Children from eight up who own building-block sets want a tank that they can build, drive and program themselves. Parents want one box, no tools and no loose battery. We need a programmable building-block tank robot with a turret and side guns for show (they fire nothing), driven by Bluetooth from our existing phone app and twin-pad remote. It must go forwards, sideways and round on the spot, because the app's lessons use all three. Turret and guns are play features and must stay where a child sets them.

It must accept the blocks that children already own: 8 mm grid, 4.8 mm pin holes and studs, 3.2 mm plates, 9.6 mm bricks, and cross axles 4.75 mm over the tips. It charges from a 5 V USB lead. The battery must be out of reach without a tool, also of anything poked through a hole. It is used indoors on hard floors and must pass EN 71-1 and EN IEC 62115.

We are a toy maker with a moulding hall and toolroom. Our suppliers offer machined, stamped and cast metal, wire goods, rubber, wood, print, fasteners, motors, cells and assembled electronics.

| Target | Value |
|---|---|
| Volume | 50,000 a year |
| Size, moving parts in any position | at most 250 x 150 x 180 mm |
| Mass | at most 750 g |
| Speed on a hard floor | at least 0.5 m/s |
| Ramp | 10° |
| Ground clearance | at least 15 mm |
| Electrical rating | 7.4 V, 7.4 W driving |
| Driving time | 0.5 h |
| Push down on the middle of the deck | 50 N |
| Push to join any two blocks | at most 40 N |
| Factory cost | at most €20 |

# The design

**Going sideways inside 150 mm**

The sideways lesson settles the running gear first. Tracks cannot do it. Four steered wheels can, but they need eight motors where four would do, and the €20 will not stand that. Omni wheels set at 45° in the corners also work. A wheel 62 mm across and 30 mm wide, turned 45°, takes (62 + 30) x 0.71 = 65 mm of width, so two leave 20 mm of the 150 for gears and battery. Mecanum wheels stand straight and leave 90 mm. I take those.

Each wheel has nine rollers at 45°, with their centres 24.9 mm from the axle. They are 12.2 mm thick in the middle and 10 mm at the ends, which keeps the tread on a 31 mm radius. A roller carries the wheel through 32° of its 40° share. Across the gap the axle sinks by at most 31 x (1 − cos 4°) = 0.08 mm, which nobody will feel.

The load case is a child leaning on the deck: 50 N plus 7.4 N of weight. The deck's middle lies 12 mm behind the wheels' middle, so a rear wheel takes 50 x 66 / 108 / 2 + 1.8 = 17 N, all on one roller. Its 2 mm steel pin spans 26.4 mm between lugs, so the moment is 17 x 26.4 / 4 = 112 N mm and the stress about 143 MPa, under the 200 that plain steel bears. The wheel hangs 17.4 mm outside the drive's output gear on a cross axle, whose section modulus is 7.0 mm³. The contact wanders 7.2 mm to either side as a roller passes, so the lever reaches 24.6 mm and the stress 17 x 24.6 / 7.0 = 60 MPa. Acetal yields at about 65 MPa, so the ordinary acetal axle of the block system would only just hold while the tank stands still. If the drive stalls under the same push, the rollers' side thrust of 3.2 N at 31 mm adds up to 14 MPa, which is too much for it. So the four wheel axles are steel of the same section, and the child can still pull a wheel off.

**Thirty-nine to one under a low axle**

At 750 g, a 10° ramp takes 1.3 N, and I allow 0.4 N for rolling drag. Over four wheels that is 13 mN m each. A small brushed FF-030 motor gives 3.4 mN m at stall and 11,000 rpm. Three spur stages of 10 and 34 teeth give 39.3 to 1. At 73 % efficiency the wheel gets 98 mN m at stall and 33 mN m at the rated third of that. Two such stages would give only about 11 mN m rated, less than the ramp needs.

Two larger stages of the same total ratio need wheels of 63 teeth. At module 0.5 these reach 16.2 mm below an axle that is 31 mm high, which breaks the 15 mm clearance before there is any floor under them. The 34-tooth wheels reach 8.9 mm down and let the housing's underside sit at 20 mm. At stall the last mesh carries 98 / 8.5 = 11.5 N on a 3.8 mm face. With a form factor of 0.25 that is 24 MPa against a yield of 65, and 8 MPa at the rated load, so moulded acetal gears are enough.

The motors lie across the tank, two end to end, so all shafts are parallel and no bevel or worm is needed. Between the front and rear cans 26.5 mm is left. Two AA cells side by side need 29 mm, so I use a two-cell lithium-polymer pack of 7.4 V and 600 mAh, 20 mm wide.

I considered a separate geared motor for each wheel and a battery box, as blocks. That makes five housings with loose leads between them. One module, 130 x 64 mm and 41 mm high, holds everything electrical and is closed by four screws from below. The two pin holes in its sides end in closed wells, so a probe cannot reach the pack; the openings for switch, lamps and charging lie above the board, the pack below it.

The base shell parts from the hood at axle height. Every gear shaft, output gear and motor is laid into open seats, and two gear covers bring the upper halves, except at the wheels, where the hood does. The covers carry the board. Its five sockets for motors and pack look outward and are plugged in while all lies open. Each motor lead runs straight up and is too short to reach another socket. No wire is fast to the hood, so it lifts off for service once the four screws are out and the switch cap is pulled off.

The board has a Bluetooth controller, two dual H-bridges, a fuse for each motor and a balancing charger, which holds the motor drivers asleep while the lead is in. There are no encoders: moves are timed, and that saves four sensors.

**What the child builds**

The hood is studded. Four pedestals, each a brick on two plates, carry an open deck frame with its underside at 77 mm, 15 mm above the wheels. Long axles tie the pedestals in pairs.

The nose could be one moulded panel, but that is a large tool for a piece with one use and leaves the child nothing to build. I use four identical bent beams instead. Their slope climbs three units for every four along, so the fifth hole lands exactly on the grid, 32 mm back and 24 mm up, at the deck's own height. Blocks between the beams carry slopes and tiles as armour.

The turret and guns get no motors; the cost aim decides that. The turret's ring turns on a base whose four spring fingers snap over its hub and press outward in its bore, to hold it at any angle without a separate spring. Each gun turns on a friction pin. A heel on its mount meets the deck fairing at 43° below level, while the barrels are still nearly 7 mm off the rear wheel. Upward it stops at 53.5°.

Skirts fill the gap between the wheels. Each hangs from a shoulder panel and is braced to the module. Its five axles close in one push, so only the two braces grip; the three that enter the deck fairings slide in freely.

**Fifty thousand kits of small pieces**

Everything plastic is injection moulded. No other process holds block fits at this volume, and the fits are the hard part: studs and axles grip by 0.02 to 0.03 mm. I let each seat touch only along narrow lines, so a small error in size changes the push less than it would on a full round fit. Deep walls are drafted; the short lengths that grip are not.

ABS serves for bricks, beams and panels. Acetal serves for what slides or springs: pins, axles, gears and turntable. Only the four wheel axles are steel, cut from drawn bar of the cross section and chamfered. The roller tyre is TPE moulded over an acetal core. There are 36 in a tank, 1.8 million a year, so that tool has 16 impressions and makes 112,500 shots. Motors, dowels, screws, connectors and the pack are catalogue goods.

The factory builds the module and the wheels, because they need screws. The child stacks the deck, adds nose and sides, snaps on the turret, adds the guns and pushes the wheels on last, with their rollers forming an X seen from above.

**Against the brief**

- Size: met. 227 mm with the guns just below level, where they reach furthest; 136 mm wide; 160 mm over the aerials.
- Mass: met on an estimate of 660 g, to be weighed.
- Speed: met by calculation. 0.91 m/s unloaded, and 0.6 m/s even at the motors' rated load.
- Ramp: met on torque, 13 mN m needed against 33 rated. Grip is to be tested.
- Clearance: met, 20 mm.
- Electrical rating: 7.4 V is met. Four motors at 0.23 A and 0.12 A of electronics make 1.04 A, or 7.7 W, but steady driving does not need the motors' full rating. The ramp asks most, 13 mN m a wheel. A motor takes 0.23 A at 33 mN m and 0.6 A at the stall's 98, so on the ramp it takes 0.23 − 0.37 x 20 / 65 = 0.12 A. With the electronics that makes 0.6 A, or 4.4 W, so 7.4 W is met by calculation. Starts and jams take more for a short while, until the tank moves or the fuses trip.
- Driving time: met by calculation, 0.6 Ah / 1.04 A = 0.58 h from a fresh pack.
- Deck push: the roller pins hold by calculation, and so do the wheel axles: 60 + 14 = 74 MPa at most, where steel bears over 200. Steel instead of acetal adds about 11 g and some cost. The axles and the whole stack are to be tested.
- Joining push: I estimate 18 N for a pin, 22 N for a sleeve on an axle and up to 30 N for an aerial. Where several joints close at once, full grip would miss: about 44 N for the axle through two pedestals, as much for the skirt's axle beam on two axles, and 5 x 15 = 75 N for a skirt. So the holes of pedestals and axle beam grip over 2.9 mm instead of 5.8 mm, for 22 N, and a skirt grips only two of its five axles, 2 x 15 = 30 N. Eight studs, as under a 2 x 4 brick or the roof, still miss if they are pushed down flat, 8 x 6 = 48 N; pressed on one side at a time they take half. Their undersides must grip only five studs, for 30 N. A gun disc on four barrels and an axle takes 4 x 6 + 15 = 39 N, too close for an estimate, so its cross hole must grip less. The nose's stop axles close in three seats at once, which is still to be worked out. All these are to be tested, and so is how firmly a skirt stays on.
- All three ways of driving, USB charging and a closed-in battery: met in the layout. Block fit: met in the drawn sizes, except for a spare hole in each rear fairing. App and remote: the board has Bluetooth, but the firmware isn't shown and needs both protocols from the buyer. Turret and guns staying where they are set: to be tested. EN 71-1 and EN IEC 62115: to be tested.
- Volume: served by multi-impression tools for the commonest pieces.
- Cost: not costed, so the €20 stays open until parts and assembly are priced. Brushed motors without encoders, hand-set weapons, a single board and repeated elements serve it.

Some weak spots stay open. Timed moves drift as the pack runs down. A skirt is held by the grip of two axles only, and may come off in rough play; if so, a third axle must grip lightly, within the 10 N left. The spare hole in the outer edge of each rear fairing doesn't grip an axle either, so the rear needs fairings of its own that do. Pieces on a single stud can be twisted. The roller lugs end less than a millimetre inside the tread circle, so deep carpet will rub them. The friction of turret and guns will ease as the acetal creeps; how much is left must be worked out, and the fingers' preload and the pins' grip raised to suit.

design.py (build123d, millimetres) builds the pieces and their assembly, and ends with product, the parts list, where each made piece names the folder of its shop programs. Its other words: bodies: what moves as one, the first standing still; joins: how the copies of a body hold; joints: a tree, each at 0 in the pose drawn; stops: copies that meet at the end of a range; couples: gears, screws, belts and cables; followers: pushed along until they touch; rolls: how it runs on the floor; cables: drawn only; order: each copy with the way it comes from, and how far; show: about six seconds of the product at work; along: threaded on before the wire is fixed; limbs: a latch, tab or flap that bends as part of its piece; yearly: how many are made in a year; spec: the ratings, loads, sizes and flows of such a product; drives: what moves each axis. Part 1 of 3:

FILE: design.py
"""Storm Tank: a programmable building-block tank on four mecanum wheels. The nose points to -x.

It is driven by radio from a phone or a hand-held remote, which are separate controllers.
"""
import functools
import math
from collections import defaultdict

from build123d import *


# The Technic-pattern building system: 8 mm grid, 4.8 mm pin holes and studs, cross axles with 1.8 mm arms
PITCH = 8
HALF = PITCH / 2
SEAM = 0.1  # each element stays this far inside its grid cell
THICK = PITCH - 2 * SEAM  # a beam, along its holes
WIDE = 7.4  # a beam, across its holes
HOLE = 4.8
MOUTH = 6.2  # recess at each end of a pin hole, for collars and lips
LAND = 3.1  # half of the bore between the two mouths
GRIP, LIGHT_GRIP, CLUTCH = 0.08, 0.04, 0.02  # interference of slit pins, of thin bars, and of studs and axles
PIN_D, PIN_ROOT_D, PIN_BAND = HOLE + GRIP, 4.76, 3.5  # a pin swells from its root to its full size so far out, where its halves spring
STUD, STUD_HIGH, SOCKET_DEEP = HOLE + CLUTCH, 1.7, 2
SEAT_CORNER = 2.1  # a seat is a rounded square that touches its stud only along the middle of each flat, and holds it with about 6 N
PLATE, BRICK, ROOF = 3.2, 9.6, 1.2
BRICK_HOLE = 5.8  # a brick's cross hole above its underside
TUBE = 6.9  # tube between four studs, with a flat for each
BAR = 3.2
BAR_FLAT = 0.4  # width of the four flats of a bar's seat
AXLE_ARM, AXLE = 1.84, 4.75  # an axle's arms and tips
ARM, CROSS, CROSS_RIB = 1.88, HOLE, 0.4  # a cross hole's arms and tips run clear; a rib in each tip grips the axle
SOCKET_GRIP = 0.03  # the interference of those ribs where the seat is short or slit
STRAIGHT = 2.9  # length of a seat that grips without draft
COLLAR_D, LIP, PIN_SLOT, PIN_BORE = 6, 0.2, 1, 3.1
LIP_WIDE = 2.6  # a lip stands only on the middle of each half, which bends away under it
AXLE_HEAD = 0.9
LEAD_IN = 0.4
SLIT_STEM, SLIT_AT, SLIT_BAR = 1.1, 3.4, (0.8, 3)  # the T-shaped slit that lets a cross hole spring
GROOVE = (0.5, 0.3)  # a seam line's width and depth
DRAFT, DEEP_DRAFT = 1, 0.7  # walls that look upright lean by so many degrees
SLOPE_TOE, SLOPE_HIGH = 1.8, 6.2

# Mecanum wheels
WHEEL_R = 31
HALF_BASE, HALF_TRACK = 54, 49.5
ROLLERS, ROLLER_ANGLE = 9, 45
ROLLER_R, ROLLER_END_R, TYRE_HALF = 6.1, 5, 11.2
ROLLER_CIRCLE = WHEEL_R - ROLLER_R
CORE_HALF, CORE_D, CORE_END_D = 13, 6, 7.6
TREADS, TREAD_DEEP = 6, 0.3
ROLLER_PIN_D, ROLLER_PIN_LONG = 2, 30
LUG_R, LUG_FLARE, LUG_TOP, LUG_FOOT = 3.2, 20, 14, 7.4
LUG_OUTLINE = [(17, 4.6), (30, 4.6), (30, 14), (24.6, 15), (19.5, 15.4), (15.4, 16.8), (13.6, 12)]
LUG_BACK = Plane((25, 12.4, 12), z_dir=(0.4, 1, 1))  # its outer face, which sweeps down from the rim
LUG_RELIEF = Plane((23, 14.4, 8.2), z_dir=(0.3, -0.47, 1))  # clears the next roller
RIM_R, RIM_Z, PAD_Z, PAD_ANGLE = 23.2, 12.4, 15.2, 17
HUB_R, HUB_LIP, WHEEL_WEB = 15, 2.2, 1.5
SPOKES, FORK_R, FORK_ANGLE, FORK_WIDE = 5, 8, 19, 1.3
NUT_R, NUT_D, NUT_Z = 5.1, 2.6, 8.6
HUB_SOCKET_Z = -1.5
WHEEL_SCREW_R, WHEEL_SCREW_ANGLES = FORK_R, [k * 360 / SPOKES for k in (0, 2, 3)]  # behind three of the forks
WHEEL_PEG_D, WHEEL_PEG_HIGH, WHEEL_PEG_ANGLE = 3, 1.3, 360 / SPOKES  # each plate clocks the other
WHEEL_POSE = {(-1, -1): 185, (1, -1): 195, (-1, 1): 190, (1, 1): 185}  # first roller, from +x toward +z

# Power module
WALL, HOUSING_DRAFT = 1.6, 0.6
FLOOR_Z, AXLE_Z = 20, WHEEL_R
DECK_Z = 81
TOP_Z = DECK_Z - THICK / 2 - BRICK - 2 * PLATE
STEP_Z = TOP_Z - BRICK
WAIST, ENDS, SPINE = (40, 32), (65, 24), (56, 16)  # half length and half width of the three blocks of the housing
BRACE_X, BRACE_Z, BRACE_DEEP = 16, 55, 6
SIDE_PIN = (4, 39)
GUARD_Y, GUARD_WIDE, GUARD_WALL = 26, 8.4, 2  # the walls that close each side pin's hole off from the pack
SCREW_D, SCREW_CLEAR, SCREW_PILOT, SCREW_WELL, BOSS_D = 2.2, 2.4, 1.7, 4.8, 4.6
TOWER, TOWER_D, TOWER_SEAT = (44.5, 18.5), 7.2, 39
COVER_Z, COVER_THICK, COVER_GAP = 41, 1.4, 2.2
COVER_PEG, COVER_PEG_D, COVER_PEG_LONG = (37.5, 14), 2, 2.5

# Wheel drives: three spur stages of 10 to 34 teeth, 39.3 to 1
MODULE, PINION_TEETH, WHEEL_TEETH, SHIFT, BACKLASH = 0.5, 10, 34, 0.3, 0.05
ADDENDUM, LONG_ADDENDUM, DEDENDUM = 0.9, 1.15, 1.35  # modules; the wheels' long teeth keep a contact ratio of 1.25 with all play taken up
CENTRES = MODULE * (PINION_TEETH + WHEEL_TEETH) / 2
STAGE_RATIO = WHEEL_TEETH / PINION_TEETH
MOTOR_X = HALF_BASE - 3 * CENTRES
PINION_LONG, GEAR_FACE, PINION_FACE, OUTPUT_FACE = 4, 2.2, 4.6, 3.8
CLUSTER_Y, OUTPUT_Y, MOTOR_Y = (1.8, 4.6), 7.6, 8
GEAR_SHAFT_D, GEAR_SHAFT_LONG = 2, 28
STUB_D, STUB_LONG, JOURNAL_D, STUB_RUN, RUN, END_FLOAT = 3, 5.2, 7.3, 0.15, 0.2, 0.25
MOTOR_D, MOTOR_FLATS, MOTOR_LONG, MOTOR_BOSS_D, MOTOR_SHAFT_D, MOTOR_TAG = 15.5, 12, 18.6, 5, 1.5, 6  # FF-030 can
ROLL_IN = 18  # degrees through which a gear is rolled into its seat
SHAFT_FLAT = 0.45  # from the axis of the motor's D-cut shaft
VOLTS, MOTOR_RPM, MOTOR_RUN_AMPS, MOTOR_STALL_AMPS = 7.4, 11000, 0.23, 0.6
MOTOR_STALL, GEAR_EFFICIENCY = 0.0034, 0.73  # N m

# Electrics
PACK, PACK_PAD = (20, 48, 16), 1
PACK_LEAD = (-4.5, 35)  # x and z at which its four wires leave the pack's left end
BOARD_Z, BOARD_THICK = 51.5, 1.6
BOARD_TOP = BOARD_Z + BOARD_THICK
BOARD_MAIN, BOARD_TAILS = (36, 21), (-48, 53.5, 13)  # half length and half width; from x, to x and half width
BOARD_POST = (31.5, 17)
SOCKET, PLUG, SOCKET_PITCH = (5.9, 7.6, 4.8), (4.8, 6.8, 3.4), 2  # JST PH, two ways, side entry
PACK_SOCKET, PACK_PLUG, PACK_PITCH = (12.4, 11.5, 6.1), (10.8, 7.8, 4.1), 2.5  # JST XH, four ways, likewise
PLUG_OUT = 2  # how far a plug stands out of its socket
MOTOR_SOCKET_X, PACK_SOCKET_X = 24, -6.5
WIRE_D, WIRE_Y = 1, 29.2
SWITCH, SWITCH_AT, KNOB, KNOB_LONG, SWITCH_TRAVEL = (4.4, 8.6, 4.7), (47.6, -6), 2, 4, 2  # SK-12D07VG4, right-angled
SWITCH_LUGS, SWITCH_LUG_HOLE = 8.2, 1.3  # the two lugs of its frame are soldered through the board, and take the thumb's force
CAP_STEM, CAP_FLANGE, CAP_GRIP = 4.2, (8.4, 6.4, 1.2), (3, 5.6, 5)
JACK, JACK_AT, JACK_HOLE = (8, 6, 6), (50, 6), 4.5
POWER_LAMP, CHARGE_LAMP, LAMP_HOLE = (43, -3), (43, 3), 2.5

# Nose: the bent beams have 3 pitches down and 5 up a 3-4-5 slope
NOSE_X, NOSE_Z = -80, DECK_Z - 3 * PITCH
NOSE_SLOPE = math.degrees(math.atan2(3, 4))
NOSE_LANES, TOOTH_Y, SHIELD = (8, 28), 18, 5
NOSE_SOCKET_DEEP = 5.2

# Deck and side armour
FRAME_X, FRAME_Y = (-32, 56), 24
FRAME_SIDE_HOLES, FRAME_TOP_HOLES = (-32, -16, 0, 16, 32), (-24, -8, 8, 24, 40, 48)
PEDESTAL = (24, 24)
CONE_Y, CONE_LONG = 16, BRICK
FAIRING_LONG, FAIRING_HOLES = 44, (8, 24)
SHOULDER_Y, SHOULDER_LONG, SHOULDER_HOLES = 48, 7 * PITCH - 2 * SEAM, (-16, 0, 16)
SHOULDER_NICK = 21.5
SKIRT_Y, SKIRT_Z = SHOULDER_Y + 2 * PITCH, DECK_Z - 2 * PITCH
FANG_LONG, FANG_BLEND = 39, 3
FANG_HOLES, FANG_HOLE_DEEP = (20, 28), 2.2

# Turret, in its own frame about the turntable's axis
TURRET_X, TURRET_TURN = 8, 25
RING_TEETH, RING_MODULE = 56, 1
RING_BASE_R, RING_BASE_THICK, RING_HIGH = 27, 2, 4.5
RING_Z = DECK_Z + THICK / 2 + RING_BASE_THICK + SEAM
COLLAR_R, RING_HUB, FINGERS, FINGER_WIDE, PRELOAD, BARB = 10, 9.5, 4, 5, 0.25, 0.3
TURRET_Y, CANNON_Z = 24, 112
TURRET_FOOT_Z, TURRET_HEAD_Z = CANNON_Z - 2 * PITCH, CANNON_Z + 2 * PITCH
COWL_R, COWL_FLAT, COWL_LONG, COWL_WAIST = 18, 14, 20, 8
COWL_POCKET, COWL_POCKET_AT = (4, 2.6, 2), 6.2
VISOR_RIBS, VISOR_RIB, VISOR_RISE = (1.5, 4, 6.5), 1.4, 1
MUZZLE_D, MUZZLE_BORE, MUZZLE_LONG = 22, 18.6, 20
MUZZLE_RIBS, MUZZLE_RIB, MUZZLE_BOSS_D, MUZZLE_BOSS_R = 12, 0.9, 7, 13.5
CHEEK, CHEEK_TOP, CHEEK_X, POD_Z = (34, 33, 8), 13.3, -8, 108.5  # one panel for each side's cladding
FLAP_LONG, FLAP_IN, FLAP_TOP = 23, 7.2, 20
MAST_TILT, MAST_LONG, MAST_TURN = 27, 22, -12
DISH_R, DISH_DEEP = 8.4, 14
AERIAL_LONG, AERIAL_D, AERIAL_BASE, AERIAL_BASE_D = 14, 1.8, 5, 7

# Side guns
GUN_X, GUN_Y, GUN_BALL_R, GUN_AXLE_LONG = FRAME_X[1], 43.5, 4.6, 43
GUN_LIFT, GUN_SPLAY = 28, 4
GUN_DOWN, GUN_UP = -71, 25.5  # it stops on the fairing at both ends, clear of the rear wheel
GUN_HEEL_R, GUN_HEEL_ANGLE, GUN_HUB_LONG, GUN_HUB_BORE = 12, 30, 8.5, 5.6
GUN_SOCKET_DEEP = 4.5
GUN_START, BARREL_LONG, BARREL_D, GUN_DISC_D = 6.5, 27, 6.8, 16.4
DISH_Y, DISH_HIGH = 53, 5

X, Y, Z = Vector(1, 0, 0), Vector(0, 1, 0), Vector(0, 0, 1)
UP = (Align.CENTER, Align.CENTER, Align.MIN)
DOWN = (Align.CENTER, Align.CENTER, Align.MAX)
SIDES = (-1, 1)
CORNERS = [(end, side) for end in SIDES for side in SIDES]


def at(x, y, z, up=Z, along=None):
    """A place whose own z points up and whose own x points along."""
    return Plane((x, y, z), x_dir=along or (Y if abs(up.X) > 0.9 else X), z_dir=up).location


def polar(radius, degrees):
    return radius * math.cos(math.radians(degrees)), radius * math.sin(math.radians(degrees))


def lean(depth, degrees=DRAFT):
    """How far a drafted wall of that depth leans."""
    return depth * math.tan(math.radians(degrees))


# ---------------------------------------------------------------- features that the elements share


def turned(*points):
    """A body of revolution about z through (radius, z) points."""
    with BuildPart() as part:
        with BuildSketch(Plane.XZ):
            Polygon(*points, align=None)
        revolve(axis=Axis.Z)
    return part.part


def countersink(d, lead=LEAD_IN):
    """The lead-in of a hole that runs from z = 0 up."""
    return turned((0, 0), (d / 2 + lead, 0), (d / 4, d / 4 + lead), (0, d / 4 + lead))


def cross(arm, tips):
    with BuildSketch() as sketch:
        Rectangle(tips + 1, arm)
        Rectangle(arm, tips + 1)
        Circle(tips / 2, mode=Mode.INTERSECT)
    return sketch.sketch


def cross_seat(tight=CLUTCH):
    """It touches an axle only along the middle of each tip, so that a child can push it on and pull it off."""
    with BuildSketch() as sketch:
        add(cross(ARM, CROSS))
        add(cross(CROSS_RIB, PITCH), mode=Mode.SUBTRACT)
        add(cross(ARM, AXLE - tight))
    return sketch.sketch


@functools.cache
def pin_hole():
    """A pin hole along z with a mouth at each end."""
    half = [(HOLE / 2, LAND), (MOUTH / 2, LAND), (MOUTH / 2 + 0.05, HALF), (0, HALF)]
    return turned(*half, *((r, -z) for r, z in reversed(half)))


@functools.cache
def side_hole():
    """A pin hole that one slide cores from +z; a notch takes the place of its far mouth."""
    return turned((0, -HALF), (HOLE / 2, -HALF), (HOLE / 2, STRAIGHT - LAND), (HOLE / 2 + 0.05, LAND), (MOUTH / 2, LAND), (MOUTH / 2 + 0.05, HALF), (0, HALF))


@functools.cache
def cross_socket(depth, tight=SOCKET_GRIP, straight=STRAIGHT):
    """A blind cross hole from z = 0 down: a drafted lead-in, then the seat."""
    ease = 2 * lean(depth - straight) + 0.06
    with BuildPart() as part:
        extrude(cross_seat(tight), amount=-depth)
        extrude(cross(ARM + ease, CROSS + ease), amount=depth - straight, dir=-Z, taper=DRAFT)
    return part.part


@functools.cache
def clear_socket(depth):
    """A blind cross hole from z = 0 down that keys an axle but doesn't grip it."""
    ease = 2 * lean(depth) + 0.06
    with BuildPart() as part:
        extrude(cross(ARM + ease, CROSS + ease), amount=depth, dir=-Z, taper=DRAFT)
    return part.part


@functools.cache
def cross_hole(tight=CLUTCH, straight=STRAIGHT):
    """A cross hole along z through one pitch."""
    with BuildPart() as part:
        with Locations((0, 0, HALF)):
            add(cross_socket(HALF, tight, straight))
        mirror(about=Plane.XY)
    return part.part


@functools.cache
def slit_cross_hole():
    """The same, with a T-shaped slit toward +x."""
    with BuildPart() as part:
        for x, size in ((SLIT_AT / 2, (SLIT_AT, SLIT_STEM)), (SLIT_AT, SLIT_BAR)):
            with BuildSketch():
                with Locations((x, 0)):
                    Rectangle(*size)
            extrude(amount=HALF, both=True, taper=-DRAFT)
        add(cross_hole(SOCKET_GRIP))
    return part.part


def light_cross_hole():
    """A cross hole that grips over half the usual length, for places where two close in one push."""
    return cross_hole(straight=STRAIGHT / 2)


@functools.cache
def stud_socket(deep=SOCKET_DEEP, flats=4):
    """A seat for a stud, from z = 0 up; a deep one narrows beyond the stud."""
    with BuildPart() as part:
        with BuildSketch() as seat:
            RegularPolygon(HOLE / 2, flats, major_radius=False, rotation=45 * (flats == 4))
            fillet(seat.vertices(), SEAT_CORNER)
        extrude(amount=min(deep, SOCKET_DEEP))
        if deep > SOCKET_DEEP:
            add(turned((0, 0), (HOLE / 2 - 0.05, 0), (HOLE / 2 - 0.05 - lean(deep), deep), (0, deep)))
    return part.part


def bar_seat(d, long):
    """A rounded square from z = 0 up that touches a thin bar only along the middle of each flat."""
    with BuildPart() as part:
        with BuildSketch():
            RectangleRounded(d, d, (d - BAR_FLAT) / 2)
        extrude(amount=long)
    return part.part


@functools.cache
def stud(high=STUD_HIGH):
    return turned((0, 0), (STUD / 2, 0), (STUD / 2, high - 0.2), (STUD / 2 - 0.2, high), (0, high))


@functools.cache
def lobed_peg(hole, long):
    """A peg from z = 0 up that touches a round hole only along its four rounded corners."""
    r, lobe = (hole + CLUTCH) / 2, 1.6
    side = 2 * lobe + (r - lobe) * math.sqrt(2)
    with BuildPart() as part:
        with BuildSketch():
            RectangleRounded(side, side, lobe, rotation=45)
        extrude(amount=long)
        chamfer(part.edges().group_by(Axis.Z)[-1], 0.3)
    return part.part


@functools.cache
def pin_end(bore_from=0):
    """Half a friction pin from z = 0 up: collar, shank, friction band and slit lips that click into the far mouth."""
    collar, lip = HALF - LAND - SEAM, HALF + LAND + 0.05
    tip = (2.35, PITCH - SEAM), (0, PITCH - SEAM)
    with BuildPart() as part:
        add(turned((0, lip), (PIN_D / 2, lip), (PIN_D / 2 + LIP, lip + 0.2), (PIN_D / 2 + LIP, lip + 0.3), *tip))
        Box(PITCH, LIP_WIDE, PITCH, align=UP, mode=Mode.INTERSECT)
        add(turned((0, 0), (COLLAR_D / 2, 0), (COLLAR_D / 2, collar), (PIN_ROOT_D / 2, collar), (PIN_D / 2, PIN_BAND), (PIN_D / 2, lip + 0.3), *tip))
        with Locations((0, 0, bore_from)):
            Cylinder(PIN_BORE / 2, PITCH, align=UP, mode=Mode.SUBTRACT)
        with Locations((0, 0, 2)):
            Box(PIN_SLOT, PITCH, PITCH, align=UP, mode=Mode.SUBTRACT)
    return part.part


@functools.cache
def axle_length(low, high):
    """A cross axle along z with chamfered tips."""
    with BuildPart() as part:
        extrude(Plane.XY.offset(low) * cross(AXLE_ARM, AXLE), amount=high - low)
        add(turned((0, low), (1.9, low), (2.5, low + 0.6), (2.5, high - 0.6), (1.9, high), (0, high)), mode=Mode.INTERSECT)
    return part.part


@functools.cache
def barrel(long=THICK):
    """The round body about a hole, along z."""
    return turned((0, -long / 2), (WIDE / 2 - lean(long / 2), -long / 2), (WIDE / 2, 0), (WIDE / 2 - lean(long / 2), long / 2), (0, long / 2))


@functools.cache
def web_pockets():
    """The two pockets that core out a beam between neighbouring holes."""
    with BuildPart() as part:
        with BuildSketch(Plane.XY.offset(THICK / 2 - 2.8)):
            Rectangle(PITCH - 2, WIDE - 2.3)
        extrude(amount=3, taper=-3)
        with GridLocations(PITCH, 1, 2, 1):
            add(turned((0, 0), (HALF + 0.1, 0), (HALF - 0.3, PITCH), (0, PITCH)), mode=Mode.SUBTRACT)
        mirror(about=Plane.XY)
    return part.part


def between(holes):
    """The place midway between each two holes of a row."""
    return [Pos((Vector(a) + Vector(b)) / 2) * Rot(Z=math.degrees(math.atan2(b[1] - a[1], b[0] - a[0]))) for a, b in zip(holes, holes[1:])]


def row(count):
    """Places on the grid along x, centred."""
    return [(PITCH * (k - (count - 1) / 2), 0) for k in range(count)]


def gear_outline(module, teeth, shift=0.0, addendum=ADDENDUM):
    """Involute teeth of 20 degrees; one tooth points along +x."""
    pressure, pitch = math.radians(20), module * teeth / 2
    base, tip, root = pitch * math.cos(pressure), pitch + module * (addendum + shift), pitch - module * (DEDENDUM - shift)
    involute = lambda angle: math.tan(angle) - angle
    half = lambda r: math.degrees((math.pi / 2 + 2 * shift * math.tan(pressure) - BACKLASH / module) / teeth + involute(pressure) - involute(math.acos(min(base / r, 1))))
    start = base if base > root + 0.15 else root
    flank = [start, (start + tip) / 2, tip]
    with BuildSketch() as sketch:
        with BuildLine():
            for k in range(teeth):
                turn = 360 * k / teeth
                for way in SIDES:
                    ThreePointArc(*(polar(r, turn + way * half(r)) for r in flank))
                    if start > root:
                        Line(polar(root, turn + way * half(root)), polar(start, turn + way * half(start)))
                Line(polar(tip, turn - half(tip)), polar(tip, turn + half(tip)))
                Line(polar(root, turn + half(root)), polar(root, turn + 360 / teeth - half(root)))
        make_face()
    return sketch.sketch


# ---------------------------------------------------------------- beams and frames


def beam(count, hole=pin_hole):
    with BuildPart() as part:
        with BuildSketch():
            SlotCenterToCenter((count - 1) * PITCH, WIDE)
        extrude(amount=THICK / 2, both=True, taper=DEEP_DRAFT)
        with Locations(*row(count)):
            add(hole(), mode=Mode.SUBTRACT)
        with Locations(*between(row(count))):
            add(web_pockets(), mode=Mode.SUBTRACT)
    return part.part


def make_beam_7():
    return beam(7)


def make_axle_beam_3():
    return beam(3, light_cross_hole)


def make_thin_beam_3():
    """A cross hole at each end keys two axles to each other, so that neither can turn."""
    with BuildPart() as part:
        with BuildSketch():
            SlotCenterToCenter(2 * PITCH, WIDE)
            Circle(HOLE / 2, mode=Mode.SUBTRACT)
            with GridLocations(2 * PITCH, 1, 2, 1):
                add(cross_seat(), mode=Mode.SUBTRACT)
        extrude(amount=HALF / 2 - SEAM, both=True)
    return part.part


def make_bent_beam():
    """The knee is the origin; a cross hole ends each leg."""
    leg = [(0, -PITCH * k) for k in range(4)]
    slope = [polar(PITCH * k, NOSE_SLOPE) for k in range(6)]
    with BuildPart() as part:
        with BuildSketch():
            with BuildLine():
                Polyline(leg[-1], (0, 0), slope[-1])
                offset(amount=WIDE / 2)
            make_face()
        extrude(amount=THICK / 2, both=True, taper=DEEP_DRAFT)
        with Locations(*leg[:-1], *slope[1:-1]):
            add(pin_hole(), mode=Mode.SUBTRACT)
        with Locations(Pos(*leg[-1]) * Rot(Z=90), Pos(*slope[-1]) * Rot(Z=NOSE_SLOPE + 180)):
            add(slit_cross_hole(), mode=Mode.SUBTRACT)
        with Locations(*between(leg[:-1]), *between(slope[:-1])):
            add(web_pockets(), mode=Mode.SUBTRACT)
    return part.part


def open_frame(long, wide, notched):
    """A rectangular frame, long by wide between the centre lines of its bars, notched inside where the lips of side pins open."""
    with BuildPart() as part:
        with BuildSketch():
            RectangleRounded(long + WIDE, wide + WIDE, WIDE / 2)
        extrude(amount=THICK / 2, taper=DEEP_DRAFT)
        with BuildSketch(Plane.XY.offset(THICK / 2)):
            Rectangle(long - WIDE, wide - WIDE)
            with Locations(*(place * Pos(0, 0, -HALF) * Rot(X=-90) for place in notched)):
                Rectangle(MOUTH + 0.2, 2 * (HALF - LAND) + 0.1)
        extrude(amount=THICK / 2, dir=-Z, taper=DEEP_DRAFT, mode=Mode.SUBTRACT)
        mirror(about=Plane.XY)
    return part.part


def facing(x, y, out):
    """The place of a side hole whose mouth looks along out, with its own y up."""
    return at(x, y, 0, out, Z.cross(out))


DECK_LONG, DECK_MID = FRAME_X[1] - FRAME_X[0], sum(FRAME_X) / 2
DECK_SIDE_HOLES = [facing(x - DECK_MID, side * FRAME_Y, Y * side) for x in FRAME_SIDE_HOLES for side in SIDES]
DECK_GUN_HOLES = [facing(GUN_X - DECK_MID, side * FRAME_Y, Y * side) for side in SIDES]
DECK_END_HOLES = [facing(end * DECK_LONG / 2, 0, X * end) for end in SIDES]


def make_deck_frame():
    """7 by 12 pitches, with holes both ways. The front corner holes open into windows; the rear ones are cross sockets."""
    corners = [place for place in DECK_SIDE_HOLES if abs(place.position.X) > DECK_LONG / 2 - 1]
    with BuildPart() as part:
        add(open_frame(DECK_LONG, 2 * FRAME_Y, [place for place in DECK_SIDE_HOLES if place not in corners] + DECK_END_HOLES))
        with BuildSketch(Plane.XY.offset(THICK / 2)):
            with Locations(*(place * Pos(0, 0, -LAND - 0.55) * Rot(X=-90) for place in corners)):
                Rectangle(MOUTH - 0.5, 1.2)
        window = extrude(amount=THICK / 2, dir=-Z, taper=DEEP_DRAFT, mode=Mode.SUBTRACT)
        mirror(window, about=Plane.XY, mode=Mode.SUBTRACT)
        with Locations(*DECK_SIDE_HOLES, *DECK_END_HOLES):
            add(side_hole(), mode=Mode.SUBTRACT)
        with Locations(*(place * Pos(0, 0, WIDE / 2) for place in DECK_GUN_HOLES)):
            add(cross_socket(GUN_SOCKET_DEEP), mode=Mode.SUBTRACT)
        with Locations(*((x - DECK_MID, side * FRAME_Y) for x in FRAME_TOP_HOLES for side in SIDES), *((end * DECK_LONG / 2, side * y) for end, side in CORNERS for y in (PITCH, CONE_Y))):
            add(pin_hole(), mode=Mode.SUBTRACT)
    return part.part


TURRET_PIN_HOLES = [facing(end * 3 * PITCH, side * PITCH, X * end) for end, side in CORNERS]
TURRET_AXLE_HOLES = [facing(end * 3 * PITCH, 0, X * end) for end in SIDES]


def make_turret_frame():
    """4 by 7 pitches, and one pitch higher at the back, where it carries the roof."""
    rooms = [(0, -HALF, 6 * PITCH, 3 * PITCH), (2 * PITCH, PITCH, 2 * PITCH, 2 * PITCH)]
    corner = TURRET_PIN_HOLES[1]
    rows = [[(x, -2 * PITCH) for x, _ in row(7)], [(x, PITCH) for x, _ in row(3)], [(x + 2 * PITCH, 2 * PITCH) for x, _ in row(3)]]
    with BuildPart() as part:
        for x, y, long, high in rooms:
            with BuildSketch():
                with Locations((x, y)):
                    RectangleRounded(long + WIDE, high + WIDE, WIDE / 2)
            extrude(amount=THICK / 2, taper=DEEP_DRAFT)
        with BuildSketch(Plane.XY.offset(THICK / 2)):
            for x, y, long, high in rooms:
                with Locations((x, y)):
                    Rectangle(long - WIDE, high - WIDE)
            with Locations(*(place * Pos(0, 0, -HALF) * Rot(X=-90) for place in TURRET_PIN_HOLES if place is not corner)):
                Rectangle(MOUTH + 0.2, 2 * (HALF - LAND) + 0.1)
            with Locations(corner * Pos(0, 0, -HALF - 1.5) * Rot(X=-90)):  # the lips of the corner's pin open in a window
                Rectangle(MOUTH - 0.7, 2 * (HALF + 1.5 - LAND) + 0.1)
        extrude(amount=THICK / 2, dir=-Z, taper=DEEP_DRAFT, mode=Mode.SUBTRACT)
        mirror(about=Plane.XY)
        for holes in rows:
            with Locations(*holes):
                add(pin_hole(), mode=Mode.SUBTRACT)
            with Locations(*between(holes)):
                add(web_pockets(), mode=Mode.SUBTRACT)
        with Locations(*TURRET_PIN_HOLES):
            add(side_hole(), mode=Mode.SUBTRACT)
        with Locations(*(place * Pos(0, 0, WIDE / 2) for place in TURRET_AXLE_HOLES)):
            add(cross_socket(WIDE + SEAM), mode=Mode.SUBTRACT)
    return part.part


# ---------------------------------------------------------------- connectors


def cross_block(pins):
    """A cross hole along y at the origin, and pin holes along z beside it."""
    with BuildPart() as part:
        with BuildSketch():
            SlotCenterToCenter(2 * pins * PITCH, THICK)
        extrude(amount=THICK / 2, both=True, taper=DRAFT)
        with BuildSketch(Plane.XZ):
            Circle(WIDE / 2)
            Polygon((0, -WIDE / 2), (HALF, -THICK / 2), (pins * PITCH + HALF, -THICK / 2), (pins * PITCH + HALF, THICK / 2), (HALF, THICK / 2), (0, WIDE / 2), align=None)
        extrude(amount=HALF, both=True, mode=Mode.INTERSECT)
        with Locations(at(0, 0, 0, Y)):
            add(slit_cross_hole(), mode=Mode.SUBTRACT)
        holes = [(PITCH * k, 0) for k in range(1, pins + 1)]
        with Locations(*holes):
            add(pin_hole(), mode=Mode.SUBTRACT)
        if pins > 1:
            with Locations(*between(holes)):
                add(web_pockets(), mode=Mode.SUBTRACT)
    return part.part


def make_cross_block():
    return cross_block(1)


def make_long_cross_block():
    return cross_block(2)


def make_axle_connector():
    """A pin hole along z and a cross socket toward +x."""
    with BuildPart() as part:
        add(barrel())
        with Locations(at(0, 0, 0, X)):
            Cylinder(WIDE / 2 - 0.2, 1.5 * PITCH - SEAM, align=UP)
        add(pin_hole(), mode=Mode.SUBTRACT)
        with Locations(at(1.5 * PITCH - SEAM, 0, 0, X)):
            add(cross_socket(PITCH), mode=Mode.SUBTRACT)
    return part.part


def sleeve(long):
    with BuildPart() as part:
        add(barrel(long))
        add(cross_hole(), mode=Mode.SUBTRACT)
    return part.part


def make_sleeve():
    return sleeve(THICK)


def make_half_sleeve():
    return sleeve(HALF - 2 * SEAM)


def make_bush():
    half = [(3.3, THICK / 2 - 1.5), (WIDE / 2, THICK / 2 - 1.2), (WIDE / 2, THICK / 2), (0, THICK / 2)]
    with BuildPart() as part:
        add(turned(*half, *((r, -z) for r, z in reversed(half))))
        add(cross_hole(), mode=Mode.SUBTRACT)
    return part.part


def make_spacer_tube():
    """One and a half pitches, with a seat for a stud at each end."""
    long = 1.5 * PITCH - 2 * SEAM
    with BuildPart() as part:
        add(barrel(long))
        with Locations(at(0, 0, -long / 2), at(0, 0, long / 2, -Z)):
            add(stud_socket(long / 2), mode=Mode.SUBTRACT)
    return part.part


def make_pin():
    with BuildPart() as part:
        add(pin_end())
        mirror(about=Plane.XY)
    return part.part


def make_stud_pin():
    """Half a pin with a hollow stud; z = 0 is the face that it stands in."""
    with BuildPart() as part:
        with Locations(at(0, 0, SEAM, -Z)):
            add(pin_end())
        Box(PITCH, PITCH, 1, align=UP, mode=Mode.SUBTRACT)
        add(stud())
        Cylinder(PIN_BORE / 2, PITCH, mode=Mode.SUBTRACT)
    return part.part


def make_short_pin():
    """A slit pin whose lips click behind the housing's wall, low ones on its short halves; its collar's underside is z = 0."""
    lip, r = -WALL - 0.25, PIN_D / 2
    with BuildPart() as part:
        add(turned((COLLAR_D / 2, 0), (COLLAR_D / 2, AXLE_HEAD), (PIN_BORE / 2, AXLE_HEAD), (PIN_BORE / 2, lip - 1), (r - 0.05, lip - 1), (r + LIP / 2, lip - 0.3), (r + LIP / 2, lip - 0.15), (r, lip), (r, 0)))
        Box(PIN_SLOT, PITCH, PITCH, align=DOWN, mode=Mode.SUBTRACT)
        with Locations((0, 0, AXLE_HEAD)):
            Box(GROOVE[0], PITCH, GROOVE[1], align=DOWN, mode=Mode.SUBTRACT)
    return part.part


def axle_pin(pitches):
    """A pin toward +z and an axle toward -z."""
    with BuildPart() as part:
        add(pin_end(bore_from=1.2))
        add(axle_length(SEAM - pitches * PITCH, 0.7))
    return part.part


def make_axle_pin():
    return axle_pin(1)


def make_axle_pin_2():
    return axle_pin(2)


def eye(axle=0):
    """A pin hole along y with a pin toward +z, and an axle toward -z if it has one."""
    with BuildPart() as part:
        with Locations(at(0, 0, 0, Y)):
            add(barrel())
        Cylinder(3.2, HALF, align=UP)
        with Locations((0, 0, HALF)):
            add(pin_end(bore_from=0.5))
        if axle:
            Cylinder(3.2, HALF - SEAM, align=DOWN)
            add(axle_length(SEAM - HALF - axle * PITCH, 0))
        with Locations(at(0, 0, 0, Y)):
            add(pin_hole(), mode=Mode.SUBTRACT)
    return part.part


def make_eye_pin():
    return eye()


def make_eye_axle():
    return eye(axle=3)


def axle(pitches):
    return axle_length(SEAM - pitches * HALF, pitches * HALF - SEAM)


def make_axle_2():
    return axle(2)


def make_axle_4():
    return axle(4)


def make_steel_axle_4():
    """It carries a wheel."""
    return axle(4)


def make_axle_5():
    return axle(5)


def make_axle_8():
    return axle(8)


def stop_axle(pitches):
    """The head's underside is z = 0."""
    with BuildPart() as part:
        Cylinder(COLLAR_D / 2, AXLE_HEAD, align=UP)
        add(axle_length(1 + SEAM - pitches * PITCH, 0.7))
    return part.part


def make_stop_axle_4():
    return stop_axle(4)


def make_stop_axle_8():
    return stop_axle(8)


# ---------------------------------------------------------------- plates, bricks, tiles and slopes


@functools.cache
def underside(long, wide, deep=SOCKET_DEEP):
    """The hollow under a plate or brick: one square cell a stud in a single row, else one room round tubes. Each stud touches flat walls along three or four lines."""
    places, room = (grid(long, wide), (HOLE, HOLE)) if wide == 1 else ([(0, 0)], (long * PITCH - BAR, wide * PITCH - BAR))
    with BuildPart() as part:
        with Locations(*places):
            Box(*room, SOCKET_DEEP, align=UP)
        if deep > SOCKET_DEEP:
            with BuildSketch(Plane.XY.offset(SOCKET_DEEP)):
                with Locations(*places):
                    Rectangle(*room)
            extrude(amount=deep - SOCKET_DEEP, taper=DEEP_DRAFT)
        if wide > 1:
            with GridLocations(PITCH, PITCH, long - 1, wide - 1):
                add(stud_tube(deep), mode=Mode.SUBTRACT)
    return part.part


@functools.cache
def stud_tube(deep):
    """It has a flat toward each of the four studs round it, and a seat for one inside."""
    flats = PITCH * math.sqrt(2) - HOLE
    with BuildPart() as part:
        with BuildSketch():
            Circle(TUBE / 2)
            Rectangle(flats, flats, rotation=45, mode=Mode.INTERSECT)
        extrude(amount=SOCKET_DEEP)
        add(turned((0, SOCKET_DEEP), (TUBE / 2 + 0.05, SOCKET_DEEP), (TUBE / 2 + 0.05 + lean(deep), deep + 1), (0, deep + 1)))
        add(stud_socket(deep), rotation=(0, 0, 45), mode=Mode.SUBTRACT)
    return part.part


def grid(long, wide):
    return [(x, y) for x, _ in row(long) for y, _ in row(wide)]


def block(long, wide, high=PLATE, studs=None, deep=None):
    """A plate or brick standing on z = 0."""
    studs = grid(long, wide) if studs is None else studs
    with BuildPart() as part:
        with BuildSketch():
            Rectangle(long * PITCH - 2 * SEAM, wide * PITCH - 2 * SEAM)
        extrude(amount=high, taper=DEEP_DRAFT)
        add(underside(long, wide, deep or max(high - ROOF, SOCKET_DEEP)), mode=Mode.SUBTRACT)
        if studs:
            with Locations(*((x, y, high) for x, y in studs)):
                add(stud())
    return part.part


def make_plate_1x1():
    return block(1, 1)


def make_plate_1x2():
    return block(2, 1)


def make_plate_2x3():
    return block(3, 2)


def make_jumper_plate():
    return block(2, 2, studs=row(2))


def make_tile_1x2():
    return block(2, 1, studs=[])


def make_brick_2x4():
    return block(4, 2, BRICK)


def make_grille_tile():
    with BuildPart() as part:
        add(block(2, 1, studs=[]))
        with Locations((0, -1.6, SOCKET_DEEP), (0, 1.6, SOCKET_DEEP)):
            Box(2 * PITCH, 1.2, PLATE, align=UP, mode=Mode.SUBTRACT)
    return part.part


def make_pedestal_brick():
    """1 by 2, with two cross holes and a lobed peg for a pin hole."""
    with BuildPart() as part:
        add(block(2, 1, BRICK, studs=[], deep=SOCKET_DEEP))
        with Locations((0, 0, BRICK)):
            add(turned((0, 0), (STUD / 2 + 0.3, 0), (STUD / 2 + 0.1, 0.8), (0, 0.8)))
            add(lobed_peg(HOLE, THICK / 2))
        with Locations(*(at(x, 0, BRICK_HOLE, Y) for x, _ in row(2))):
            add(light_cross_hole(), mode=Mode.SUBTRACT)
    return part.part


def make_pin_brick():
    """1 by 4, with three pin holes."""
    with BuildPart() as part:
        add(block(4, 1, BRICK, deep=SOCKET_DEEP))
        with Locations(*(at(x, 0, BRICK_HOLE, Y) for x, _ in row(3))):
            add(pin_hole(), mode=Mode.SUBTRACT)
        with BuildSketch(Plane.XY.offset(SOCKET_DEEP)):
            with GridLocations(3 * PITCH + 2, 1, 2, 1):
                Rectangle(2.6, HOLE - 0.4)
        extrude(amount=BRICK - ROOF - SOCKET_DEEP, taper=DRAFT, mode=Mode.SUBTRACT)
    return part.part


def make_side_stud_brick():
    """1 by 1, with a second stud toward +y."""
    with BuildPart() as part:
        add(block(1, 1, BRICK))
        with Locations(at(0, THICK / 2 - 0.15, BRICK_HOLE, Y)):
            add(stud(STUD_HIGH + 0.15))
    return part.part


def round_block(high, with_stud):
    with BuildPart() as part:
        add(turned((0, 0), (THICK / 2, 0), (THICK / 2 - lean(high), high - 0.3), (THICK / 2 - lean(high) - 0.3, high), (0, high)))
        add(stud_socket(max(high - ROOF, SOCKET_DEEP)), mode=Mode.SUBTRACT)
        if with_stud:
            with Locations((0, 0, high)):
                add(stud())
    return part.part


def make_round_tile():
    return round_block(PLATE, False)


def make_round_brick():
    return round_block(BRICK, True)


def slope(wide):
    """One pitch long, rising toward +x."""
    with BuildPart() as part:
        with BuildSketch():
            Rectangle(THICK, wide * PITCH - 2 * SEAM)
        extrude(amount=SLOPE_HIGH, taper=DRAFT)
        with BuildSketch(Plane.XZ):
            Polygon((-HALF, SLOPE_TOE), (HALF - 0.7, SLOPE_HIGH), (-HALF, SLOPE_HIGH), align=None)
        extrude(amount=wide * HALF, both=True, mode=Mode.SUBTRACT)
        with Locations(*((0, y) for y, _ in row(wide))):
            add(stud_socket(STUD_HIGH + SEAM), mode=Mode.SUBTRACT)
    return part.part


def make_slope_1x1():
    return slope(1)


def make_slope_1x2():
    return slope(2)


def make_curved_slope():
    """2 by 2, falling toward +x; its high half stands on a plate."""
    high = 6.6
    with BuildPart() as part:
        with BuildSketch():
            Rectangle(2 * PITCH - 2 * SEAM, 2 * PITCH - 2 * SEAM)
        extrude(amount=high, taper=DRAFT)
        with BuildSketch(Plane.XZ):
            with BuildLine():
                ThreePointArc((-PITCH, high - SEAM), (0, high - 1.2), (PITCH, 1))
                Polyline((PITCH, 1), (PITCH, 0), (SEAM, 0), (0, PLATE), (-PITCH, PLATE), (-PITCH, high - SEAM))
            make_face()
        extrude(amount=PITCH, both=True, mode=Mode.INTERSECT)
        with Locations(*((-HALF, y, PLATE) for y, _ in row(2))):
            add(stud_socket(STUD_HIGH + SEAM), mode=Mode.SUBTRACT)
        with Locations((2.9, 0, 0)):
            Box(2.8, 2 * PITCH - BAR, 2.2, align=UP, mode=Mode.SUBTRACT)
    return part.part


def make_tall_slope():
    """1 by 2 and five plates high, rising toward +x."""
    high = 5 * PLATE
    with BuildPart() as part:
        with BuildSketch():
            Rectangle(2 * PITCH - 2 * SEAM, THICK)
        extrude(amount=high, taper=DEEP_DRAFT)
        with BuildSketch(Plane.XZ):
            Polygon((-PITCH, SOCKET_DEEP), (0, high), (-PITCH, high), align=None)
        extrude(amount=HALF, both=True, mode=Mode.SUBTRACT)
        add(underside(2, 1), mode=Mode.SUBTRACT)
        with BuildSketch(Plane.XY.offset(SOCKET_DEEP)):
            with Locations((HALF + 0.1, 0)):
                Rectangle(4.2, HOLE - 0.4)
        extrude(amount=high - ROOF - SOCKET_DEEP, taper=DRAFT, mode=Mode.SUBTRACT)
        with BuildSketch(Plane.XY.offset(SOCKET_DEEP)):
            with Locations((-2.9, 0)):
                Rectangle(2, HOLE - 0.4)
        extrude(amount=3.6, taper=DRAFT, mode=Mode.SUBTRACT)
    return part.part


def make_shield_tile():
    with BuildPart() as part:
        with BuildSketch():
            Polygon((-1.5 * SHIELD, 0), (-HALF, -SHIELD), (SHIELD, -SHIELD), (SHIELD, SHIELD), (-HALF, SHIELD), align=None)
        extrude(amount=PLATE, taper=3)
        fillet(part.edges().filter_by(lambda e: 0.1 < e.center().Z < PLATE - 0.1), 1.5)
        add(stud_socket(), mode=Mode.SUBTRACT)
    return part.part


def make_bar_tile():
    """A round tile that carries a bar along x, with a ball at its middle."""
    with BuildPart() as part:
        add(turned((0, 0), (3.5, 0), (3.6, PLATE), (0, PLATE)))
        with Locations((0, 0, PLATE)):
            Cylinder(1.9, 2 * PITCH - 2 * SEAM, rotation=(0, 90, 0))
            Sphere(2.8, arc_size1=0, align=UP, rotation=(0, 0, 90))
        add(stud_socket(STUD_HIGH + SEAM), mode=Mode.SUBTRACT)
    return part.part


def make_handle_plate():
    """Two round plates, two pitches apart, joined by a bar."""
    ends = [(side * PITCH, 0) for side in SIDES]
    with BuildPart() as part:
        with BuildSketch():
            Rectangle(2 * PITCH, BAR)
            with Locations(*ends):
                Circle(THICK / 2)
        extrude(amount=PLATE, taper=DRAFT)
        with Locations(*ends):
            add(stud_socket(), mode=Mode.SUBTRACT)
            with Locations((0, 0, PLATE)):
                add(stud())
    return part.part


ROOF_BARREL_X = -2.5 * PITCH


def make_roof_plate():
    """1 by 4, with two studs at the back and a barrel with a cross hole in front."""
    with BuildPart() as part:
        add(block(4, 1, studs=row(4)[2:]))
        with Locations(at(ROOF_BARREL_X, 0, 0, Y)):
            add(barrel())
        with Locations((ROOF_BARREL_X + 3, 0, 0)):
            Box(4, WIDE, PLATE - 0.2, align=UP)
        with Locations(at(ROOF_BARREL_X, 0, 0, Y)):
            add(cross_hole(), mode=Mode.SUBTRACT)
    return part.part


def make_cone():
    with BuildPart() as part:
        add(turned((0, 0), (THICK / 2, 0), (THICK / 2 - 0.1, 2.4), (2.7, CONE_LONG), (2.5, CONE_LONG), (STUD / 2, CONE_LONG + STUD_HIGH), (0, CONE_LONG + STUD_HIGH)))
        add(stud_socket(), mode=Mode.SUBTRACT)
        add(turned((0, 0), (2.2, SOCKET_DEEP), (1.4, CONE_LONG), (1.4, CONE_LONG + STUD_HIGH), (0, CONE_LONG + STUD_HIGH)), mode=Mode.SUBTRACT)
    return part.part


# ---------------------------------------------------------------- panels


def fairing():
    """A deck panel from its root at x = 0 to its point, two pitches wide, open underneath."""
    wide, point, mid = 2 * PITCH - SEAM, FAIRING_LONG - SEAM, sum(FAIRING_HOLES) / 2
    with BuildPart() as part:
        with BuildSketch():
            Polygon((SEAM, SEAM), (point - 6, SEAM), (point, 1.5), (point, 4.5), (point - 8, wide), (SEAM, wide), align=None)
        extrude(amount=WIDE / 2, both=True, taper=DRAFT)
        with BuildSketch(Plane.XZ):
            with BuildLine():
                TangentArc((point - 16, WIDE / 2), (point + 0.5, 0.9), tangent=(1, 0))
                Polyline((point + 0.5, 0.9), (point + 0.5, HALF), (point - 16, HALF), (point - 16, WIDE / 2))
            make_face()
            mirror(about=Plane.XZ)
        extrude(amount=2 * PITCH, both=True, mode=Mode.SUBTRACT)
        with BuildSketch(Plane.XY.offset(-HALF)):
            for x, long, y, across in ((2.9, 2.6, PITCH, 13), (mid, 8, 4.4, 5.8), (point - 12.5, 6.5, PITCH, 13)):
                with Locations((x, y)):
                    Rectangle(long, across)
        extrude(amount=HALF + 1.6, taper=DRAFT, mode=Mode.SUBTRACT)
        with Locations((mid, 1.5 * PITCH - 0.2)):
            add(pin_hole(), mode=Mode.SUBTRACT)
        with Locations(*(at(x, 0, 0, -Y) for x in FAIRING_HOLES)):
            add(cross_socket(PITCH), mode=Mode.SUBTRACT)
        with Locations(*(at(x, 2 * PITCH, 0, Y) for x in FAIRING_HOLES)):  # the shoulder's axles slide in freely
            add(clear_socket(PITCH), mode=Mode.SUBTRACT)
    return part.part


def mirrored(shape, about):
    with BuildPart() as part:
        mirror(shape, about=about)
    return part.part


def make_fairing_a():
    return fairing()


def make_fairing_b():
    return mirrored(fairing(), Plane.XZ)


SHOULDER_LOW = (2 * PITCH, -PITCH)  # the lower tube from the upper one


def shoulder_end(end):
    """The pin holes in both tubes, and the pocket between them."""
    half = SHOULDER_LONG / 2
    with BuildPart() as part:
        with Locations(*(at(end * (half - HALF + SEAM), y, z, X * end) for y, z in ((0, 0), SHOULDER_LOW))):
            add(turned((0, -LAND), (HOLE / 2, -LAND), (HOLE / 2 + 0.1, LAND), (2.8, LAND), (2.85, HALF), (0, HALF)))
        with BuildSketch(Plane.YZ.offset(end * half)):
            Polygon((4.2, -2.6), (13.8, -2.6), (10.4, 0.4), (4.2, 2.2), align=None)
        extrude(amount=PITCH - 1.2, dir=X * -end, taper=DRAFT)
    return part.part


def shoulder_notch():
    """The room round a boss: a scoop in the skin above it, which opens toward +y on both sides of it."""
    r = THICK / 2
    with BuildPart() as part:
        with BuildSketch():
            with Locations((0, 1.5 + HALF)):
                Rectangle(2 * r, PITCH)
        extrude(amount=PITCH, both=True, taper=-DRAFT)
        add(turned((0, r), (3.4, r), (3.7, r + PITCH), (0, r + PITCH)))
    return part.part


def make_shoulder_panel():
    """A curved panel along x. The upper tube is the origin; +y points outboard."""
    (low_y, low_z), r, half, middle = SHOULDER_LOW, WIDE / 2, SHOULDER_LONG / 2, SHOULDER_LONG - 2 * PITCH
    foot = low_z - THICK / 2
    with BuildPart() as part:
        with BuildSketch(Plane.YZ):
            with BuildLine():
                ThreePointArc((0, -r), (-r, 0), (0, r))
                ThreePointArc((0, r), (11, 1.3), (low_y + r - 0.4, low_z + 2.6))
                Polyline((low_y + r - 0.4, low_z + 2.6), (low_y + r - 0.03, low_z + 1), (low_y + r, low_z))
                ThreePointArc((low_y + r, low_z), (low_y, low_z - r), (low_y - r, low_z))
                Polyline((low_y - r, low_z), (low_y - r - 0.15, -r), (0, -r))
            make_face()
        extrude(amount=half, both=True)
        with BuildSketch(Plane.YZ):
            Polygon((-THICK / 2, -r), (0, -r), (0, r), (-THICK / 2, r), align=None)
            Polygon((low_y - r, low_z), (low_y - r + 0.1, foot), (low_y + r - 0.1, foot), (low_y + r, low_z), align=None)
        extrude(amount=middle / 2, both=True)
        with BuildSketch(Plane.XY.offset(-r)):  # hollow behind the skin
            with Locations((0, 6.3)):
                Rectangle(middle - 1, 2.6)
        extrude(amount=r + 1.5, taper=DRAFT, mode=Mode.SUBTRACT)
        with BuildSketch(Plane.XY.offset(-r)):
            with Locations((0, 9)):
                Rectangle(middle - 1.4, 4.4)
        extrude(amount=r - 0.2, taper=DRAFT, mode=Mode.SUBTRACT)
        with BuildSketch(Plane.XY.offset(foot)):
            with Locations((0, low_y - 0.1)):
                Rectangle(3 * PITCH - 1, HOLE - 0.2)
        extrude(amount=7, taper=DRAFT, mode=Mode.SUBTRACT)
        with Locations(*(at(x, -THICK / 2, 0, -Y) for x, _ in row(5))):
            add(cross_socket(THICK + SEAM), mode=Mode.SUBTRACT)
        with Locations(*((side * BRACE_X, low_y, low_z) for side in SIDES)):  # pin holes for the skirt, each in a round boss
            add(shoulder_notch(), mode=Mode.SUBTRACT)
            add(barrel())
            add(pin_hole(), mode=Mode.SUBTRACT)
        with Locations(*((side * SHOULDER_NICK, low_y + r, low_z) for side in SIDES)):  # a nick near each end of the lower tube
            Box(0.8, 1, PITCH, mode=Mode.SUBTRACT)
        for end in SIDES:
            add(shoulder_end(end), mode=Mode.SUBTRACT)
    return part.part


FANG_BRACE = (HALF, BRACE_Z - (SKIRT_Z - HALF))  # the brace's socket, from the top inner corner


def fang():
    """A pointed skirt panel with two holes in its inner edge. Its top inner corner is the origin, its point lies toward -y and its face looks along +z."""
    with BuildPart() as part:
        for z, inset, edge in ((-WIDE / 2, 0, 0), (0.7, 0.1, 0.1), (WIDE / 2, 0.5, 3.2)):
            with BuildSketch(Plane.XY.offset(z)):
                Polygon((SEAM + inset, -SEAM), (15.2 - edge, -SEAM), (8 - edge * 0.6, 5 - FANG_LONG), (3.6, inset * 3 - FANG_LONG), (SEAM + inset, 4.5 - FANG_LONG), align=None)
        loft(ruled=True)
        fillet(part.edges().filter_by(lambda e: e.length > FANG_LONG / 2 and e.center().X > HALF and e.center().Z > 0), FANG_BLEND)
        with BuildSketch(Plane.XY.offset(-WIDE / 2)):
            Polygon((1.8, -11), (1.8, 6 - FANG_LONG), (4.8, 6 - FANG_LONG), (9.4, -11), align=None)
            Polygon((8.2, -1.6), (8.2, -9.5), (9.8, -9.5), (11.4, -1.6), align=None)
        extrude(amount=WIDE - 2, dir=Z, taper=2, mode=Mode.SUBTRACT)
        with Locations((*FANG_BRACE, -WIDE / 2)):
            add(turned((0, 0), (WIDE / 2, 0), (WIDE / 2 - lean(PITCH), -PITCH - 0.2), (0, -PITCH - 0.2)))
        with Locations(at(*FANG_BRACE, SEAM - 1.5 * PITCH, -Z)):
            add(cross_socket(BRACE_DEEP), mode=Mode.SUBTRACT)
        with Locations(at(HALF, -SEAM, 0, Y)):
            add(cross_socket(PITCH - SEAM), mode=Mode.SUBTRACT)
        with Locations(*(at(0, -y, 0, X) for y in FANG_HOLES)):
            Cylinder(HOLE / 2, FANG_HOLE_DEEP, align=UP, mode=Mode.SUBTRACT)
    return part.part


def make_fang_a():
    return fang()


def make_fang_b():
    return mirrored(fang(), Plane.YZ)


CHEEK_SEATS = [(-PITCH, -2 * PITCH), (PITCH, -2 * PITCH), (0, PITCH)]


def cheek_outline(ends, top, bottom):
    """The panel's outline with its corners cut, drawn in by so much at the ends, the top and the bottom."""
    x, high, low = CHEEK[0] / 2 - ends, CHEEK_TOP - top, bottom + CHEEK_TOP - CHEEK[1]
    half = [(x - 2, low), (x, low + 2), (x, high - 1), (x - 1, high)]
    with BuildSketch() as sketch:
        Polygon(*half, *((-u, v) for u, v in reversed(half)), align=None)
    return sketch.sketch


def cheek_seats(outlines):
    """Three posts that run up into the panel's skin."""
    with BuildPart() as part:
        with Locations(*CHEEK_SEATS):
            add(turned((0, 0), (3.4, 0), (3.55, CHEEK[2]), (0, CHEEK[2])))
        loft([Plane.XY.offset(z - 0.5) * cheek_outline(*(v + 0.2 for v in insets)) for z, *insets in outlines], ruled=True, mode=Mode.INTERSECT)
    return part.part


def cheek_flap(cover=0):
    """The flap alone; with a cover, also the room that lies over it."""
    root = CHEEK_TOP - 0.5
    with BuildPart() as part:
        with BuildSketch(Plane.YZ):
            Polygon((root, 0), (CHEEK_TOP, 0), (FLAP_TOP, -FLAP_IN), (FLAP_TOP, 2 - FLAP_IN + cover), (root, 2.6 + cover), align=None)
        extrude(amount=FLAP_LONG / 2, both=True)
    return part.part


def cheek_seam(outlines):
    """The line down the panel's middle, above and below the pod."""
    wide, deep = GROOVE
    with BuildPart() as part:
        with Locations((0, 0, PLATE)):
            Box(wide, 2 * CHEEK[1], CHEEK[2], align=UP)
        loft([Plane.XY.offset(z - deep) * cheek_outline(*(v + deep for v in insets)) for z, *insets in outlines], ruled=True, mode=Mode.SUBTRACT)
        with Locations((0, POD_Z - CANNON_Z)):
            Box(PITCH, 2 * PITCH, 3 * CHEEK[2], mode=Mode.SUBTRACT)
    return part.part

def make_cheek_panel():
    """The turret's faceted side: +y is up. It sits on three studs, and its flap leans in toward the roof."""
    outside = [(0, 0, 0, 0), (PLATE, 0.1, 0.1, 0.1), (CHEEK[2], 4, 1, 2.7)]
    inside = [(0, WALL, WALL, WALL), (2.4, WALL + 0.1, WALL + 0.1, WALL + 0.1), (CHEEK[2] - WALL, 4.9, 2.3, 3.8)]
    with BuildPart() as part:
        for outlines, mode in ((outside, Mode.ADD), (inside, Mode.SUBTRACT)):
            loft([Plane.XY.offset(z) * cheek_outline(*insets) for z, *insets in outlines], ruled=True, mode=mode)
        add(cheek_seats(outside))
        add(cheek_seam(outside), mode=Mode.SUBTRACT)
        add(cheek_flap())
        with Locations(*CHEEK_SEATS):
            add(stud_socket(), mode=Mode.SUBTRACT)
        with Locations(*((0, POD_Z - CANNON_Z + y, CHEEK[2]) for y, _ in row(2))):
            add(stud())
    return part.part


# ---------------------------------------------------------------- turntable, cannon and roof fittings

FINGER_TOP = RING_BASE_THICK + SEAM + RING_HUB + END_FLOAT  # the barbs' undersides, above the deck


def make_turntable_base():
    """Two slit pins click into the deck. Four spring fingers snap over the ring's hub and press in its bore."""
    collar = RING_BASE_THICK + RING_HIGH
    with BuildPart() as part:
        add(turned((COLLAR_R - 1.8, 0), (RING_BASE_R, 0), (RING_BASE_R, RING_BASE_THICK), (COLLAR_R - 0.15, RING_BASE_THICK), (COLLAR_R - 0.25, collar), (COLLAR_R - 1.6, collar)))
        with PolarLocations(COLLAR_R, FINGERS):
            with Locations((0, 0, RING_BASE_THICK)):
                Box(6, FINGER_WIDE + 2.4, FINGER_TOP, align=UP, mode=Mode.SUBTRACT)
        with PolarLocations(0, FINGERS):
            add(finger_window(), mode=Mode.SUBTRACT)
            add(finger())
        with Locations(*(at(0, side * FRAME_Y, SEAM, -Z, Y) for side in SIDES)):
            add(pin_end(bore_from=SEAM))
    return part.part


def finger_sector(*points):
    with BuildPart() as part:
        add(turned(*points))
        with BuildSketch(Plane.XY.offset(-1)):
            with Locations((COLLAR_R, 0)):
                Rectangle(PITCH, FINGER_WIDE)
        extrude(amount=FINGER_TOP + 4, taper=DRAFT, mode=Mode.INTERSECT)
    return part.part


def finger():
    """Drawn as moulded: its pad stands into the ring's bore by the preload."""
    r, pad = COLLAR_R + PRELOAD, FINGER_TOP - 2
    return finger_sector((COLLAR_R - 1.5, 0), (COLLAR_R - 0.2, 0), (COLLAR_R - 0.05, pad - 1), (r, pad), (r, FINGER_TOP), (r + BARB, FINGER_TOP), (r + BARB, FINGER_TOP + 0.4),
                         (COLLAR_R - 0.15, FINGER_TOP + 2), (COLLAR_R - 1.15, FINGER_TOP + 2))


def finger_window():
    """The opening under a barb, through which the core reaches it."""
    return finger_sector((COLLAR_R - 0.5, -1), (COLLAR_R + 1.4, -1), (COLLAR_R + 1.4, RING_BASE_THICK + 1), (COLLAR_R - 0.5, RING_BASE_THICK + 1))


RING_LUG_Y, RING_LUG_Z = TURRET_Y - PITCH, TURRET_FOOT_Z - RING_Z
RING_HOLES = [at(x, side * RING_LUG_Y, RING_LUG_Z, Y * side) for x, _ in row(3) for side in SIDES]


def make_turntable_ring():
    """56 teeth, with two lugs of three pin holes."""
    with BuildPart() as part:
        extrude(gear_outline(RING_MODULE, RING_TEETH), amount=RING_HIGH)
        add(turned((COLLAR_R + 1.6, 0), (25, 0), (25, RING_HIGH - WALL), (COLLAR_R + 1.6, RING_HIGH - WALL)), mode=Mode.SUBTRACT)
        add(turned((0, RING_HIGH), (COLLAR_R + 1.6, RING_HIGH), (COLLAR_R + 1.5, RING_HUB), (0, RING_HUB)))
        add(turned((0, 0), (COLLAR_R + 0.5, 0), (COLLAR_R + 0.12, 1), (COLLAR_R, RING_HUB - 2.5), (COLLAR_R, RING_HUB), (0, RING_HUB)), mode=Mode.SUBTRACT)
        with BuildSketch(Plane.XY.offset(RING_HIGH)):
            with GridLocations(1, 2 * RING_LUG_Y + 0.9, 1, 2):
                Rectangle(2 * PITCH + WIDE + 0.2, THICK - 0.9)
        extrude(amount=RING_LUG_Z + WIDE / 2 - RING_HIGH, taper=DEEP_DRAFT)
        chamfer(part.edges().filter_by(lambda e: abs(e.center().X) > PITCH).group_by(Axis.Z)[-1], 1.5)
        with BuildSketch(Plane.XY.offset(RING_HIGH - WALL)):
            with GridLocations(1, 2 * RING_LUG_Y + 0.9, 1, 2):
                Rectangle(2 * PITCH + 4.4, 3.8)
        extrude(amount=2.4, taper=2, mode=Mode.SUBTRACT)
        with Locations(*RING_HOLES):
            add(side_hole(), mode=Mode.SUBTRACT)
    return part.part


COWL_PORTS = [at(side * COWL_R, 0, COWL_WAIST, X * side, Z) for side in SIDES]


def cowl_port():
    """A stepped hole, and two shallow pockets toward the cowl's floor, which lies along -x."""
    with BuildPart() as part:
        add(turned((0, -4.6), (HOLE / 2, -4.6), (HOLE / 2 + 0.1, -1.8), (3.2, -1.8), (3.3, 1), (0, 1)), rotation=(0, 0, 90))
        with BuildSketch(Plane.XY.offset(1)):
            with Locations(*((-COWL_POCKET_AT, side * (COWL_POCKET[1] + 1) / 2) for side in SIDES)):
                Rectangle(*COWL_POCKET[:2])
        extrude(amount=COWL_POCKET[2] + 1, dir=-Z, taper=2)
    return part.part
